We need a three-phase busbar supply terminal for our 45 mm motor starter protectors. Panel builders link a row of them with a comb busbar, then have no tidy way to bring in the main supply. I want a block that takes three cables from above and feeds one starter's line clamps, where the busbar lugs already sit. It has to go on and come off from above with those clamps only loosened, and nothing else may carry it. Plan on 200,000 a year and under €2 each to make, assembled.

It's for 63 A and 690 V AC, pollution degree 3, -20 to +60 °C, with at most 60 K rise at the terminals. Between poles keep 5.5 mm clearance and 10 mm creepage. Assume upstream protection lets through 10 kA (17 kA peak). Cables are 2.5 to 25 mm² stranded (7.0 mm gauge, up to 9.5 mm over the insulation), or 2.5 to 16 mm² solid or ferruled. They're tightened from the front to 3 to 4 N m with a size 2 cross or flat driver, shank up to 6 mm. A 25 mm² cable must hold a 135 N pull, a 2.5 mm² one 50 N. No 12 mm test finger may touch live metal from the front.

The starter's clamps are in one plane at 14.5 mm pitch. Each has an M4 screw and takes flat copper 1.5 mm thick and up to 8 mm wide. The screw's centre is 3 mm above the copper's lower end. Nothing may stand more than 0.5 mm behind that copper. In front of it, over the lowest 13 mm, whatever locates us must fit a 12.5 mm wide seat at each pole and leave 2.8 mm clear in the middle. Overall, stay within 45 mm wide, 45 mm high including the part in the clamps, and 30 mm deep.

## Design

**What the brief fixes**

Cables come down, drivers come from the front and copper leaves at the bottom rear, so the clamp must press front to rear. The pitch leaves 14.5 mm per pole for clamp and insulation. The load cases are 4 N m on a screw, 135 N up a cable, the push of a driver, and the short-circuit force. That last is 2×10⁻⁷ × 17,000² / 0.0145 m, or about 4 N per mm between neighbouring conductors.

**Choosing a clamp that fits 30 mm of depth**

1. *One screw per pole.* Two screws one above the other would stand at least 7.7 mm apart, for their 6.5 mm access bores and a 1.2 mm wall between them. The terminal stands 39 mm high with one, so it would be 46.7 mm against the limit of 45.

2. *A fixed steel cage and an advancing screw.* The usual rival is a cage that the screw draws forward. As it closes, it leaves a gap behind it into which a cable can be pushed without being clamped. It would need a guard in every pole. The fixed cage avoids those pieces, which serves the cost aim.

3. *A pressure shoe between screw and conductor.* A bare M6 tip in a window 8 mm wide leaves 1 mm on each side, where strands can escape. The shoe is 7 mm wide and does not turn, so nothing rubs on the strands.

4. *A thread 3 mm long.* The depth adds up from the collar's mouth: 1.95 recess, 1.2 head, 7.6 stroke and run-out, 3.05 thread, 1 shoe, 7.2 window, 1.5 copper, 1.5 cage, and 2.2 for two plastic walls and their play. That makes 27.2 mm. A thread one diameter long would add 2.95 mm and give 30.15 mm, over the limit.

**The force loop**

5. *Clamping force.* With friction of 0.2 in thread and shoulder, the effective lever is about 1.2 mm, so 4,000 N mm / 1.2 mm gives 3.3 kN. It closes through screw, shoe, conductor, copper and cage. No plastic lies in the loop, so creep cannot slacken it.

6. *Cage.* It is one 1.5 mm strip of DC01 steel folded into a rectangle 11 mm wide, 14.25 mm long and 10 mm high. Its ends overlap at the front and are tapped together, giving three pitches of M6 × 1. With the load spread over the rear wall, bending gives F·L/12 to F·L/8 on a section of 10 × 1.5²/6 = 3.75 mm³. At L = 9.5 mm that is about 700 to 1,050 MPa, so the cage is case-hardened.

7. *Screw.* It is 16MnCr5, case-hardened except for a hollow pin at its tip. Its shoulder, 4.9 mm across, bears around the shoe's 3.4 mm hole: 3,300 N / 9.8 mm² = 340 MPa. The shoe, 1 mm DC01, is therefore hardened too. The pin is spun open in the shoe, so turning back withdraws the shoe and no return spring is needed.

8. *Stroke.* The shoe travels 7.2 mm, from the cage's laps right onto the copper. The window passes the 7.0 mm gauge and still closes on the thinnest cable.

**Guiding strands the right way**

9. *Entry.* A 10 mm bore takes the insulation, and a funnel narrows to 7.2 mm. The copper stands 0.1 mm behind the funnel's rear edge, so strands meet no ledge there.

10. *Tongue on the shoe.* When the shoe has advanced, part of the entry would open on its screw side. A 4.6 mm wide tongue follows in a channel of the roof and covers it. About 1.3 mm stays open on each side of it, and a solid 2.5 mm² conductor is 1.8 mm thick. The tongue also keeps the shoe from turning.

**Copper from cable to starter**

11. *One strip per pole.* It is 1.5 mm copper ETP with a grooved pad above and an open fork below. The fork slides under a loosened clamp; a closed eye would mean taking the M4 screw out. It is 7.5 mm wide with a 4.3 mm slot.

12. *A joggle of 3.5 mm.* The cage and the plastic around it take 3.7 mm behind the pad. With a straight strip the body would project 3.7 mm behind the fork. With the joggle it projects 0.2 mm.

13. *Section.* The strip has 11.25 mm², the pad 10.5, and 9.6 at a groove. That makes 5.6 to 6.6 A/mm², but 13 in the prongs. The link is short and cooled at both ends, yet its temperature rise has still to be worked out.

14. *Lugs.* Two lugs on the strip stand on the base's floor, so lifting the block lifts the strips.

**Insulation within 14.5 mm**

15. *Width per pole.* The cage takes 11 mm, its play in the tub 0.1, two tub walls 2.1, play outside them 0.2 and the partition 1.1: exactly 14.5 mm.

16. *Two mouldings in PA6-GF30 V0.* A housing with three pockets is closed from below by a base whose tubs hold the cages and overlap the partitions. Notches in the rear wall lengthen the surface path between forks. Ribs and blocks under the base locate it on the starter.

17. *An ultrasonic shear weld* joins them along the front and sides, with 0.2 mm interference. It needs no screws, and no hooks, for which the 1 mm side walls leave no room. The terminal is replaced, not repaired.

**Making 200,000 a year**

- Housing: injection moulded, pockets and cable collars in the main draw, one slide for the screw collars; 0.5° draft.
- Closure: injection moulded in a straight-pull tool; the ways for the screws are open at the top, so no slide is needed.
- Fork strip: progressive die, with the grooves coined; tumbled and passivated.
- Cage: cut, folded, then drilled and tapped through both laps at once so that the threads agree; hardened and zinc plated.
- Shoe: progressive die, hardened, zinc plated.
- Screw: cold headed, slotted, thread rolled, hardened, zinc plated.
- Bought parts: none, only resin, strip and wire.

**Closing the box before the screws go in**

1. Lower the three strips into the closure, fork first, until their lugs stand on the floor.
2. Lower a cage over each pad into its tub.
3. Hang a shoe in each cage by its tongue.
4. Put on the housing and weld it down by 0.9 mm.
5. Turn in each screw from the front, against an anvil in the cable entry that spins its pin open in the shoe.
6. Run each clamp shut and open, gauge the forks and test at high voltage.

**Check against the brief**

- Size: met, 44.5 mm wide, 39 high, 27.2 deep against 45, 45 and 30.
- Starter interface: sizes met. Pitch 14.5 mm, forks 7.5 × 1.5 mm (limit 8 × 1.5), the body 0.2 mm behind the copper (0.5), guides at most 12.4 mm wide (12.5) with at least 2.9 mm between blocks (2.8). Whether a clamp takes the fork as well as the busbar lug must be asked of the buyer.
- Fitting from above, carried by the clamps alone: met for the terminal's own weight, 0.4 N; a driver's push also needs the seat on the starter. Whether the brief allows that is still to be asked; if not, the strips must be stiffened.
- Clearance: met, 14.5 − 7.5 = 7.0 mm between bare forks against 5.5; the cages are walled off.
- Creepage: estimated at 10.2 mm over the notch in the rear wall; little margin, to be measured.
- Cables: to be gauged. The 7.2 mm throat and the open window are offset by 0.1 mm, which leaves 7.1 mm for the 7.0 mm gauge. The 10 mm bore takes 9.5 mm insulation. Fine-stranded 25 mm² is outside the rating.
- Torque of 3 to 4 N m: not met yet. A single thin conductor loads the middle of the cage's wall harder than the sum above, up to F·L/4 or 2,100 MPa, and a lasting set is expected. At a friction of 0.1 the force also rises to 5.9 kN. The recess runs 1.2 mm into the threaded shank and leaves only about 0.2 mm beside its wings at the thread root. Before release, the 2.8 mm of depth left must go to a 1.6 mm backing plate for the wall, with a deeper joggle to suit, and a head 1.2 mm taller. The plate only about halves the stress, so the clamp must then be tested at 4 N m. The 6.5 mm bore passes the 6 mm shank.
- Pull-out, 135 and 50 N: to be tested. Even 0.1 friction on two faces gives 2 × 0.1 × 2,500 N = 500 N at 3 N m.
- 63 A with 60 K rise: to be tested. The loss is estimated at 1.7 W for three poles. The two prongs total only 4.8 mm² beside the slot, inside the starter's clamp.
- Short circuit: to be tested. Tubs, roof seats and the starter's clamps hold the strips. Their heating can't be worked out until the buyer says how long the 10 kA lasts.
- Test finger: to be tested. The open screw head lies 1.95 mm inside its collar, and the finger should enter about 1.7 mm.
- Temperature range: to be tested.
- Cost: not costed. The fixed cage, folded and stamped metal, the absence of springs and the welded box serve it.

Other weak spots: forcing a screw back against its open stop loads the rivet; the torque it bears is to be tested. The forks alone take only about 95 N of driver push; the seat on the starter must help. Below the rear wall the forks are bare until fitted, so the supply must be off first; a warning on the housing isn't in the model yet.

design.py (build123d, millimetres) builds the pieces and their assembly, and ends with product, the parts list, where each made piece names the folder of its shop programs. Its other words: bodies: what moves as one, the first standing still; joins: how the copies of a body hold; joints: a tree, each at 0 in the pose drawn; stops: copies that meet at the end of a range; couples: gears, screws, belts and cables; order: each copy with the way it comes from, and how far; show: about six seconds of the product at work; stands: false if it is held, hung or bolted down; mounted: what a wall, door or bench holds; set: formed after fitting; part_of: the larger machine; yearly: how many are made in a year; spec: the ratings, loads, sizes and flows of such a product; tools: tool points with their payload.

FILE: design.py
"""Three-phase infeed terminal, 63 A: three box clamps with pressure shoes in a welded polyamide housing."""
from math import radians, tan

from build123d import *


# Levels count from the fork tips, depths from the front face.
PITCH = 14.5
POLE_X = (-PITCH, 0, PITCH)
POLES = [(x, 0) for x in POLE_X]
DRAFT = 0.5  # on both mouldings
SLOPE = tan(radians(DRAFT))
PLAY = 0.1  # on each side in a moulded seat
RESIN = "PA6-GF30 V0"

# Housing
WIDTH, DEPTH, EDGE_R = 44.5, 23.7, 0.7
TOP_Z, RIM_Z, SKIRT_Z, STEP_Y = 34, 20.5, 14.7, 9.6
COLLAR_Y, COLLAR_D, COLLAR_H, COLLAR_BORE = 14.8, 13, 5, 10
MOUTH_D, MOUTH_H, ROOT_R = 12.5, 1.4, 0.4
SCREW_Z, PORT_D, PORT_L, PORT_BORE = 27, 9, 3.5, 6.5
WALL, ROOF, CORNER_R, PARTITION_Z = 1.2, 0.9, 0.5, 19
FUNNEL_H, THROAT_H = 2, 0.4
THROAT_D = 7.2  # passes the 7.0 gauge of IEC 60947-1 for rigid 25 mm2 and flexible 16 mm2
CEILING_Z = TOP_Z - ROOF

# Clamp screw, M6, tightened to 3 to 4 N m; ISO 4757 Z2 recess, and a slot for a flat blade
HEAD_D, HEAD_H, HEAD_R, SLOT_W = 5.6, 1.2, 0.4, 1.2
SLOT_H = 1  # shallow, to leave the recess its flanks
CROSS_L, CROSS_W, CENTRE_D = 4.3, 1, 2.4
CROSS_H, CENTRE_FOOT_D = 2.4, 1.9
THREAD_D, THREAD_P, TIP_C, RUN_OUT = 6, 1, 0.55, 0.4
PIN_D, PIN_BORE, RIVET_D, RIVET_BORE = 3.2, 1.2, 4.2, 2.4

# Fork strip: the fork goes under the M4 line clamp of a 45 mm motor starter protector,
# which is narrower than a modular breaker's comb fork at 17.8
STRIP_W, STRIP_T, FORK_Y, FORK_SLOT, FORK_SLOT_H = 7.5, 1.5, 22, 4.3, 5.1
JOGGLE_Z, JOGGLE_ANGLE, STRIP_R = 16.9, 45, 1.2
LUG_Z, LUG_H, LUG_SPAN, PUNCH_R = 19.1, 2.3, 9.5, 0.3
GROOVE_L, GROOVE_W, GROOVE_H, GROOVE_PITCH, GROOVES = 4.5, 0.6, 0.2, 2.4, 3
PRONG = (STRIP_W - FORK_SLOT) / 2
PAD_Y, PAD_TOP = COLLAR_Y + THROAT_D / 2 + PLAY, CEILING_Z - PLAY
GROOVE_Z = [SCREW_Z + (n - (GROOVES - 1) / 2) * GROOVE_PITCH for n in range(GROOVES)]

# Pressure shoe: it and the strip's pad are the jaws
JAW_W, SHOE_H, SHOE_T, SHOE_R = 7, 8.6, 1, 0.5
TONGUE_W, TONGUE_L, SINK_H = 4.6, 6.5, 0.6
SHOE_HOLE = PIN_D + 2 * PLAY

# Cage: its window takes one IEC 60228 conductor, stranded 2.5 to 25 mm2, solid or ferruled 2.5 to 16 mm2
CAGE_W, CAGE_H, CAGE_T, CAGE_R = 11, 10, 1.5, 0.75
LAP_GAP, INNER_LAP, OUTER_LAP, LAP_C = 0.05, 3.9, 5, 0.4
WINDOW = 7.2  # also the stroke: the shoe runs from the laps right onto the pad
RUN_IN = 0.5  # from fully open
LAPS = 2 * CAGE_T + LAP_GAP

# From front to rear: head, stroke, laps, shoe, window, pad, rear wall
OPEN_Y = PAD_Y - WINDOW - SHOE_T
CAGE_Y, CAGE_BACK = OPEN_Y - LAPS, PAD_Y + STRIP_T + CAGE_T
CAGE_L = CAGE_BACK - CAGE_Y
SHANK_L = LAPS + WINDOW + RUN_OUT
SCREW_L = SHANK_L + HEAD_H

# Closure: its ribs and blocks locate the terminal on the breaker and lengthen the creepage path
LIP_Z, LIP_SPAN, NOTCH_W = 14, 41, 1.5
RIB_Z, RIB_Y, RIB_T, RIB_SPAN = 10.5, 11.7, 1.2, 12.4
BLOCK_Y, BLOCK_T, BLOCK_GAP = 14.8, 1.6, 2.9
DECK_T, FLOOR_T, APRON_T, TUB_T, TUB_H = 1.2, 1.2, 2, 1.05, 8.5
SHEAR, SHEAR_H = 0.2, 0.9  # interference and travel of the ultrasonic shear weld
DECK_Z, FLOOR_Z, APRON_BACK = RIM_Z + DECK_T, LUG_Z - FLOOR_T, STEP_Y + APRON_T
TUB_Z, ROOF_Z = DECK_Z + TUB_H, DECK_Z + CAGE_H + PLAY
TUB_W, TUB_Y, TUB_BACK = CAGE_W + PLAY + 2 * TUB_T, CAGE_Y - PLAY - WALL, CAGE_BACK + TUB_T
POCKET_W, BACK_Y = TUB_W + 2 * PLAY, TUB_BACK + PLAY
DECK_W, DECK_Y = 2 * (PITCH + SHEAR) + POCKET_W, WALL - SHEAR
PASSAGE_W = STRIP_W + 4 * PLAY
LEAN = (RIM_Z - SKIRT_Z) * SLOPE


def upward(z):
    return Plane.XY.offset(z)


def downward(z):
    return Plane((0, 0, z), x_dir=(-1, 0, 0), z_dir=(0, 0, -1))


def band(width, y0, y1, spacing=0, grow=0):
    """A rectangle from y0 to y1 on the centre line, or a pair of them that far apart, grown all round for draft."""
    with BuildSketch() as sketch:
        with Locations((0, (y0 + y1) / 2)), GridLocations(spacing, 0, 2 if spacing else 1, 1):
            Rectangle(width + 2 * grow, y1 - y0 + 2 * grow)
    return sketch.sketch


def pockets():
    """The room in the housing, open below."""
    with BuildPart() as room:
        # Three pockets; behind the apron their partitions reach well below the cages
        with BuildSketch(upward(SKIRT_Z)):
            with Locations(*POLES):
                add(band(POCKET_W, WALL, BACK_Y, grow=LEAN))
            fillet(vertices(), CORNER_R)
        extrude(amount=ROOF_Z - SKIRT_Z, taper=DRAFT)
        for back, top in (BACK_Y, PARTITION_Z), (APRON_BACK + PLAY, DECK_Z):
            with BuildSketch(upward(SKIRT_Z)):
                add(band(2 * PITCH + POCKET_W, WALL, back, grow=LEAN))
                fillet(vertices().group_by(Axis.Y)[0], CORNER_R)
            extrude(amount=top - SKIRT_Z, taper=DRAFT)
        # The deck enters a rebate, and its rim shears into the step above it
        with BuildSketch(upward(SKIRT_Z)):
            add(band(DECK_W, DECK_Y, APRON_BACK, grow=LEAN))
            add(band(2 * SHEAR, DECK_Y, BACK_Y, DECK_W - 2 * SHEAR, grow=LEAN))
        extrude(amount=DECK_Z - SHEAR_H - SKIRT_Z, taper=DRAFT)
        # The roof is cored in front, and has a channel for each shoe's tongue and a seat for each pad
        with BuildSketch(upward(ROOF_Z)):
            with Locations(*POLES):
                add(band(CAGE_W, WALL + CORNER_R, CAGE_Y))
                add(band(TONGUE_W + 4 * PLAY, CAGE_Y, PAD_Y))
                add(band(JAW_W + 4 * PLAY, PAD_Y - PLAY, PAD_Y + STRIP_T + PLAY))
        extrude(amount=CEILING_Z - ROOF_Z)
        # Notches in the rear wall break the creepage path from fork to fork
        with BuildSketch(upward(SKIRT_Z)):
            add(band(PITCH - RIB_SPAN, TUB_Y, 2 * DEPTH, PITCH))
        extrude(amount=PARTITION_Z - SKIRT_Z, taper=DRAFT)
    return room.part


def cable_entry():
    """Mouth, bore for the insulation, and a funnel that leads the strands straight into the window."""
    mouth_z, throat_z = TOP_Z + COLLAR_H - MOUTH_H, CEILING_Z + THROAT_H
    foot_r = COLLAR_BORE / 2 - (mouth_z - throat_z - FUNNEL_H) * SLOPE
    with BuildPart() as entry:
        with BuildSketch(Plane.XZ.offset(-COLLAR_Y)):
            Polygon((0, ROOF_Z), (THROAT_D / 2, ROOF_Z), (THROAT_D / 2, throat_z), (foot_r, throat_z + FUNNEL_H),
                    (COLLAR_BORE / 2, mouth_z), (MOUTH_D / 2, mouth_z + MOUTH_H), (0, mouth_z + MOUTH_H), align=None)
        revolve(axis=Axis((0, COLLAR_Y, 0), (0, 0, 1)))
    return entry.part


def make_housing():
    with BuildPart() as housing:
        with BuildSketch(upward(SKIRT_Z)):
            add(band(WIDTH, 0, DEPTH))
        extrude(amount=TOP_Z - SKIRT_Z, taper=DRAFT)
        # The front overhangs the base; sides and rear wall reach lower
        with BuildSketch(upward(SKIRT_Z)):
            add(band(2 * WIDTH, -STEP_Y, STEP_Y + LEAN))
        extrude(amount=RIM_Z - SKIRT_Z, taper=DRAFT, mode=Mode.SUBTRACT)
        inside_step = housing.edges().filter_by(Axis.X).sort_by_distance((0, STEP_Y, RIM_Z))[0]
        fillet(housing.edges() - housing.edges().group_by(Axis.Z)[0] - [inside_step], EDGE_R)
        # Cable collars
        with BuildSketch(Location((0, COLLAR_Y, TOP_Z))):
            with Locations(*POLES):
                Circle(COLLAR_D / 2)
        extrude(amount=COLLAR_H, taper=DRAFT)
        fillet(housing.edges(Select.LAST).filter_by(GeomType.CIRCLE).group_by(Axis.Z)[0], ROOT_R)
        # Screw collars keep fingers off the live heads
        with BuildSketch(Plane((0, WALL, SCREW_Z), x_dir=(1, 0, 0), z_dir=(0, -1, 0))):
            with Locations(*POLES):
                Circle(PORT_D / 2)
        extrude(amount=WALL + PORT_L, taper=DRAFT)
        fillet(housing.edges(Select.NEW), ROOT_R)
        with BuildSketch(Plane((0, -PORT_L, SCREW_Z), x_dir=(1, 0, 0), z_dir=(0, 1, 0))):
            with Locations(*POLES):
                Circle(PORT_BORE / 2)
        extrude(amount=PORT_L + 2 * WALL, taper=DRAFT, mode=Mode.SUBTRACT)
        add(pockets(), mode=Mode.SUBTRACT)
        entry = cable_entry()
        with Locations(*POLES):
            add(entry, mode=Mode.SUBTRACT)
    return housing.part


def rear_lap():
    """The room behind the closure that the housing's rear wall takes."""
    foot_z = SKIRT_Z - PLAY
    with BuildPart() as lap:
        with BuildSketch(Plane.YZ):
            Polygon((TUB_BACK, RIM_Z), (TUB_BACK + (RIM_Z - foot_z) * SLOPE, foot_z), (2 * DEPTH, foot_z), (2 * DEPTH, RIM_Z),
                    align=None)
        extrude(amount=WIDTH, both=True)
    return lap.part


def make_closure():
    tub_lean, return_w = TUB_H * SLOPE, (RIB_SPAN - PASSAGE_W) / 2
    with BuildPart() as pole:
        # Floor that stops the conductor and carries the strip's lugs
        with BuildSketch(downward(RIM_Z)):
            add(band(RIB_SPAN, STEP_Y + WALL, DEPTH))
        extrude(amount=RIM_Z - FLOOR_Z, taper=DRAFT)
        # Ribs, with webs to the apron
        with BuildSketch(downward(RIM_Z)):
            add(band(RIB_T, RIB_Y, DEPTH, RIB_SPAN - RIB_T))
        extrude(amount=RIM_Z - RIB_Z, taper=DRAFT)
        with BuildSketch(downward(RIM_Z)):
            add(band(RIB_T, STEP_Y + WALL, BLOCK_Y, RIB_SPAN - RIB_T))
        extrude(amount=RIM_Z - LIP_Z, taper=DRAFT)
        # Blocks
        block_w = (RIB_SPAN - RIB_T - BLOCK_GAP) / 2
        with BuildSketch(downward(RIM_Z)):
            add(band(block_w, BLOCK_Y, BLOCK_Y + BLOCK_T, BLOCK_GAP + block_w))
        extrude(amount=RIM_Z - RIB_Z, taper=DRAFT)
        roots = pole.edges().filter_by_position(Axis.Z, FLOOR_Z - PLAY, FLOOR_Z + PLAY)
        fillet(roots.filter_by_position(Axis.Y, BLOCK_Y, BLOCK_Y + BLOCK_T), ROOT_R)
        # Returns beside the strip lap the housing's rear wall
        with BuildSketch(downward(RIM_Z)):
            add(band(return_w, CAGE_BACK, DEPTH, RIB_SPAN - return_w))
        extrude(amount=RIM_Z - SKIRT_Z + PLAY, taper=DRAFT)
        add(rear_lap(), mode=Mode.SUBTRACT)
        # A tub holds the cage and overlaps the partitions
        with BuildSketch(upward(DECK_Z)):
            add(band(TUB_W, TUB_Y, TUB_BACK))
            fillet(vertices(), TUB_T)
        extrude(amount=TUB_H, taper=DRAFT)
    with BuildPart() as seat:
        # Room for the cage, a well for the conductor's tip and the strip's lugs, and ways for screw and strip
        with BuildSketch(downward(TUB_Z)):
            add(band(CAGE_W + PLAY, CAGE_Y - PLAY, CAGE_BACK, grow=tub_lean))
            fillet(vertices(), CORNER_R)
        extrude(amount=TUB_H, taper=DRAFT)
        with BuildSketch(downward(DECK_Z)):
            add(band(LUG_SPAN + 2 * PLAY, PAD_Y - WINDOW, CAGE_BACK))
        extrude(amount=DECK_Z - LUG_Z)
        with BuildSketch(downward(TUB_Z)):
            add(band(PORT_BORE, WALL, COLLAR_Y, grow=tub_lean))
        extrude(amount=TUB_Z - SCREW_Z + PORT_BORE / 2, taper=DRAFT)
        with BuildSketch(downward(TUB_Z)):
            add(band(PASSAGE_W, PAD_Y - PLAY, DEPTH, grow=(TUB_Z - FLOOR_Z) * SLOPE))
        extrude(amount=TUB_Z - FLOOR_Z, taper=DRAFT)
    with BuildPart() as closure:
        # Deck, slit for the partitions; its front and side rims are the shear weld
        with BuildSketch(upward(RIM_Z)):
            add(band(DECK_W, DECK_Y, TUB_BACK))
            fillet(vertices(), CORNER_R)
            add(band(PITCH - TUB_W, APRON_BACK, DEPTH, PITCH), mode=Mode.SUBTRACT)
        extrude(amount=DECK_T)
        # Apron, with a lip under each pole
        with BuildSketch(downward(RIM_Z)):
            add(band(DECK_W, STEP_Y, APRON_BACK))
        extrude(amount=RIM_Z - LIP_Z, taper=DRAFT)
        with BuildSketch(upward(LIP_Z)):
            add(band(NOTCH_W, 0, DEPTH, PITCH))
            add(band(NOTCH_W, 0, DEPTH, LIP_SPAN + NOTCH_W))
        extrude(amount=SKIRT_Z - LIP_Z, mode=Mode.SUBTRACT)
        with Locations(*POLES):
            add(pole.part)
            add(seat.part, mode=Mode.SUBTRACT)
    return closure.part


def make_fork_strip():
    half, drop = STRIP_T / 2, (FORK_Y - PAD_Y) / tan(radians(JOGGLE_ANGLE))
    with BuildPart() as strip:
        # Above the fork: a joggle that passes under the rear wall, and the pad
        with BuildSketch(Plane.YZ):
            with BuildLine():
                FilletPolyline((PAD_Y + half, PAD_TOP), (PAD_Y + half, JOGGLE_Z), (FORK_Y + half, JOGGLE_Z - drop),
                               (FORK_Y + half, 0), radius=STRIP_R + half)
            trace(line_width=STRIP_T)
        extrude(amount=LUG_SPAN / 2, both=True)
        # Two lugs stand on the closure's floor; two round-tipped prongs at the bottom
        with BuildSketch(Plane.XZ):
            for width, low, high in (JAW_W, LUG_Z, PAD_TOP), (LUG_SPAN, LUG_Z, LUG_Z + LUG_H), (STRIP_W, PRONG / 2, LUG_Z):
                add(band(width, low, high))
            fillet(vertices().filter_by_position(Axis.Y, JOGGLE_Z, SCREW_Z), PUNCH_R)
            with GridLocations(FORK_SLOT + PRONG, 0, 2, 1), Locations((0, PRONG / 2)):
                Circle(PRONG / 2)
            SlotOverall(2 * FORK_SLOT_H, FORK_SLOT, rotation=90, mode=Mode.SUBTRACT)
        extrude(amount=-DEPTH, mode=Mode.INTERSECT)
        # Coined grooves bite into the strands
        with BuildSketch(Plane.XZ.offset(-PAD_Y)):
            with Locations(*[(0, z) for z in GROOVE_Z]):
                Rectangle(GROOVE_L, GROOVE_W)
        extrude(amount=-GROOVE_H, mode=Mode.SUBTRACT)
    return strip.part


def make_cage():
    half = CAGE_T / 2
    side, rear, inner = CAGE_W / 2 - half, CAGE_L - half, LAPS - half
    with BuildPart() as cage:
        # One strip folded to a loop; its lapped ends carry the thread, and the inner one bears in the far corner
        with BuildSketch(upward(DECK_Z - SCREW_Z)):
            with BuildLine():
                FilletPolyline((OUTER_LAP, half), (-side, half), (-side, rear), (side, rear),
                               (side, inner), (0, inner), radius=CAGE_R + half)
            trace(line_width=CAGE_T)
            Polygon((0, LAPS), (-INNER_LAP, LAPS), (-INNER_LAP, LAPS - CAGE_T + LAP_C), (LAP_C - INNER_LAP, LAPS - CAGE_T),
                    (0, LAPS - CAGE_T), align=None)
        extrude(amount=CAGE_H)
        with Locations(Plane.XZ):
            Hole(THREAD_D / 2, depth=CAGE_L / 2)
    return cage.part


def make_pressure_shoe():
    half = SHOE_T / 2
    tongue_z = PAD_TOP - SCREW_Z - half
    with BuildPart() as shoe:
        # The jaw, and a tongue that runs over the laps and shuts the throat in front of the jaw
        with BuildSketch(Plane.YZ):
            with BuildLine():
                FilletPolyline((half, 0), (half, tongue_z), (SHOE_T - TONGUE_L, tongue_z), radius=SHOE_R + half)
            trace(line_width=SHOE_T)
        extrude(amount=TONGUE_W / 2, both=True)
        with BuildSketch(Plane.XZ):
            RectangleRounded(JAW_W, SHOE_H, SHOE_R)
        extrude(amount=-SHOE_T)
        with Locations(Plane((0, SHOE_T, 0), z_dir=(0, 1, 0))):
            CounterSinkHole(SHOE_HOLE / 2, SHOE_HOLE / 2 + SINK_H, SHOE_T, counter_sink_angle=90)
    return shoe.part


# The hollow pin on the screw's tip is spun open in the shoe's countersink and leaves the shoe free
RIVET = [(0, 0), (PIN_BORE / 2, 0), (RIVET_BORE / 2, PLAY - SHOE_T), (RIVET_D / 2, PLAY - SHOE_T),
         (PIN_D / 2, SINK_H - SHOE_T), (PIN_D / 2, 0)]


def make_clamp_screw(pin=RIVET):
    shank = THREAD_D / 2
    with BuildPart() as screw:
        # Under the head: the thread, and the shoulder that pushes the shoe
        with BuildSketch(Plane.XZ):
            Polygon(*pin, (shank - TIP_C, 0), (shank, TIP_C), (shank, SHANK_L), (HEAD_D / 2, SHANK_L),
                    (HEAD_D / 2, SCREW_L), (0, SCREW_L), align=None)
            fillet(vertices().sort_by_distance((HEAD_D / 2, SCREW_L))[0], HEAD_R)
        revolve(axis=Axis.Z)
        with BuildSketch(upward(SCREW_L)):
            Rectangle(THREAD_D, SLOT_W)
        extrude(amount=-SLOT_H, mode=Mode.SUBTRACT)
        # Cross recess: a tapered centre, and four wings whose ends don't slope
        with Locations((0, 0, SCREW_L - CROSS_H / 2)):
            Cone(CENTRE_FOOT_D / 2, CENTRE_D / 2, CROSS_H, mode=Mode.SUBTRACT)
            Box(CROSS_L, CROSS_W, CROSS_H, mode=Mode.SUBTRACT)
            Box(CROSS_W, CROSS_L, CROSS_H, mode=Mode.SUBTRACT)
    return screw.part


if __name__ == "__main__":
    housing, closure, strip = make_housing(), make_closure(), make_fork_strip()
    cage, shoe, screw = make_cage(), make_pressure_shoe(), make_clamp_screw()
    assembly = Compound(children=[
        Location((0, 0, 0)) * housing,  # Housing-1
        Location((0, 0, 0)) * closure,  # Closure-1
        *[Location((x, 0, 0)) * strip for x in POLE_X],  # Fork strip
        *[Location((x, CAGE_Y, SCREW_Z)) * cage for x in POLE_X],  # Cage
        *[Location((x, OPEN_Y + RUN_IN, SCREW_Z)) * shoe for x in POLE_X],  # Pressure shoe
        *[Location((x, OPEN_Y + RUN_IN, SCREW_Z), (90, 0, 90)) * screw for x in POLE_X],  # Clamp screw
    ])

NUMBERED = list(enumerate(POLE_X, 1))
OPEN, SHUT = -RUN_IN, WINDOW - RUN_IN
DEGREES_PER_MM = 360 / THREAD_P


def copies(piece):
    return [f"{piece}-{n}" for n, _ in NUMBERED]


product = {
    "name": "Three-phase busbar infeed terminal, 63 A",
    "yearly": 200000,
    "part_of": "motor starter protector with a three-phase comb busbar",
    "stands": False,
    "mounted": copies("Fork strip"),
    "pieces": {
        "Housing": {"folder": "housing", "material": RESIN, "finish": "#566a82 plastic"},
        "Closure": {"folder": "closure", "material": RESIN, "finish": "#566a82 plastic"},
        # Half-hard strip; the grade's name gives no temper
        "Fork strip": {"folder": "fork_strip", "material": "copper ETP", "finish": "copper"},
        "Cage": {"folder": "cage", "material": "steel DC01", "finish": "zinc steel",
                 "threads": [{"male": False, "d": THREAD_D, "pitch": THREAD_P, "from": [0, 0, 0], "to": [0, LAPS, 0]}]},
        "Pressure shoe": {"folder": "pressure_shoe", "material": "steel DC01", "finish": "zinc steel"},
        "Clamp screw": {"folder": "clamp_screw", "material": "case-hardening steel 16MnCr5", "finish": "zinc steel", "set": True,
                        "threads": [{"male": True, "d": THREAD_D, "pitch": THREAD_P, "from": [0, 0, 0], "to": [0, 0, SHANK_L]}]},
    },
    "bodies": {
        "frame": ["Housing-1", "Closure-1", *copies("Fork strip"), *copies("Cage")],
        **{f"shoe {n}": [f"Pressure shoe-{n}"] for n, _ in NUMBERED},
        **{f"screw {n}": [f"Clamp screw-{n}"] for n, _ in NUMBERED},
    },
    "joins": [["Closure-1", "Housing-1", "weld"]],  # ultrasonic
    "joints": [
        *[{"name": f"clamp {n}", "type": "slide", "on": "frame", "moves": f"shoe {n}",
           "at": [x, OPEN_Y + RUN_IN, SCREW_Z], "axis": [0, 1, 0], "range": [OPEN, SHUT]} for n, x in NUMBERED],
        *[{"name": f"screw {n}", "type": "hinge", "on": f"shoe {n}", "moves": f"screw {n}",
           "at": [x, OPEN_Y + RUN_IN, SCREW_Z], "axis": [0, 1, 0], "range": [OPEN * DEGREES_PER_MM, SHUT * DEGREES_PER_MM]}
          for n, x in NUMBERED],
    ],
    "couples": [{"follows": f"clamp {n}", "drive": f"screw {n}", "ratio": 1 / DEGREES_PER_MM,
                 "between": [f"Cage-{n}", f"Clamp screw-{n}"]} for n, _ in NUMBERED],
    "stops": [
        *[{"joint": f"clamp {n}", "at": OPEN, "between": [f"Pressure shoe-{n}", f"Cage-{n}"]} for n, _ in NUMBERED],
        *[{"joint": f"clamp {n}", "at": SHUT, "between": [f"Pressure shoe-{n}", f"Fork strip-{n}"]} for n, _ in NUMBERED],
    ],
    # Each screw is turned in last, against an anvil in the cable entry that spins its pin open in the shoe
    "order": [
        {"put": ["Closure-1"]},
        {"put": copies("Fork strip"), "from": [0, 0, 1], "travel": 35},
        {"put": copies("Cage"), "from": [0, 0, 1], "travel": 15},
        {"put": copies("Pressure shoe"), "from": [0, 0, 1], "travel": 15},
        {"put": ["Housing-1"], "from": [0, 0, 1], "travel": 20},
        {"put": copies("Clamp screw"), "from": [0, -1, 0], "travel": 18},
    ],
    "show": [
        {"move": {f"screw {n}": OPEN * DEGREES_PER_MM for n, _ in NUMBERED}, "seconds": 0.5},
        *[{"move": {f"screw {n}": SHUT * DEGREES_PER_MM}, "seconds": 1.8} for n, _ in NUMBERED],
    ],
    "spec": {
        "size": [WIDTH, DEPTH + PORT_L, TOP_Z + COLLAR_H], "grams": 40,
        "volts": 690, "amps": 63, "hz": 50, "watts_lost": 1.7,
        "ka": 10,  # what the upstream protection is assumed to let through
        "ip": 20,  # from the front only: the forks are bare until they are in the breaker
        "mates": [["Fork strip-2", "comb fork"], ["Closure-1", "starter protector seat"],
                  ["Housing-1", "conductor entry 25 mm2"]],
        "swap": {"pull": [0, 0, 1], "grip": "Housing-1", "live": False, "tools": True},
        "loads": [{"joint": "screw 2", "newton_metres": 4},
                  {"on": "Fork strip-2", "newtons": 135, "way": [0, 0, 1], "at": [0, PAD_Y, SCREW_Z]}],
        "work": [{"drive": "screw 2", "by": "hand", "out": "clamp 2", "travel": WINDOW, "newtons": 3000}],
    },
}
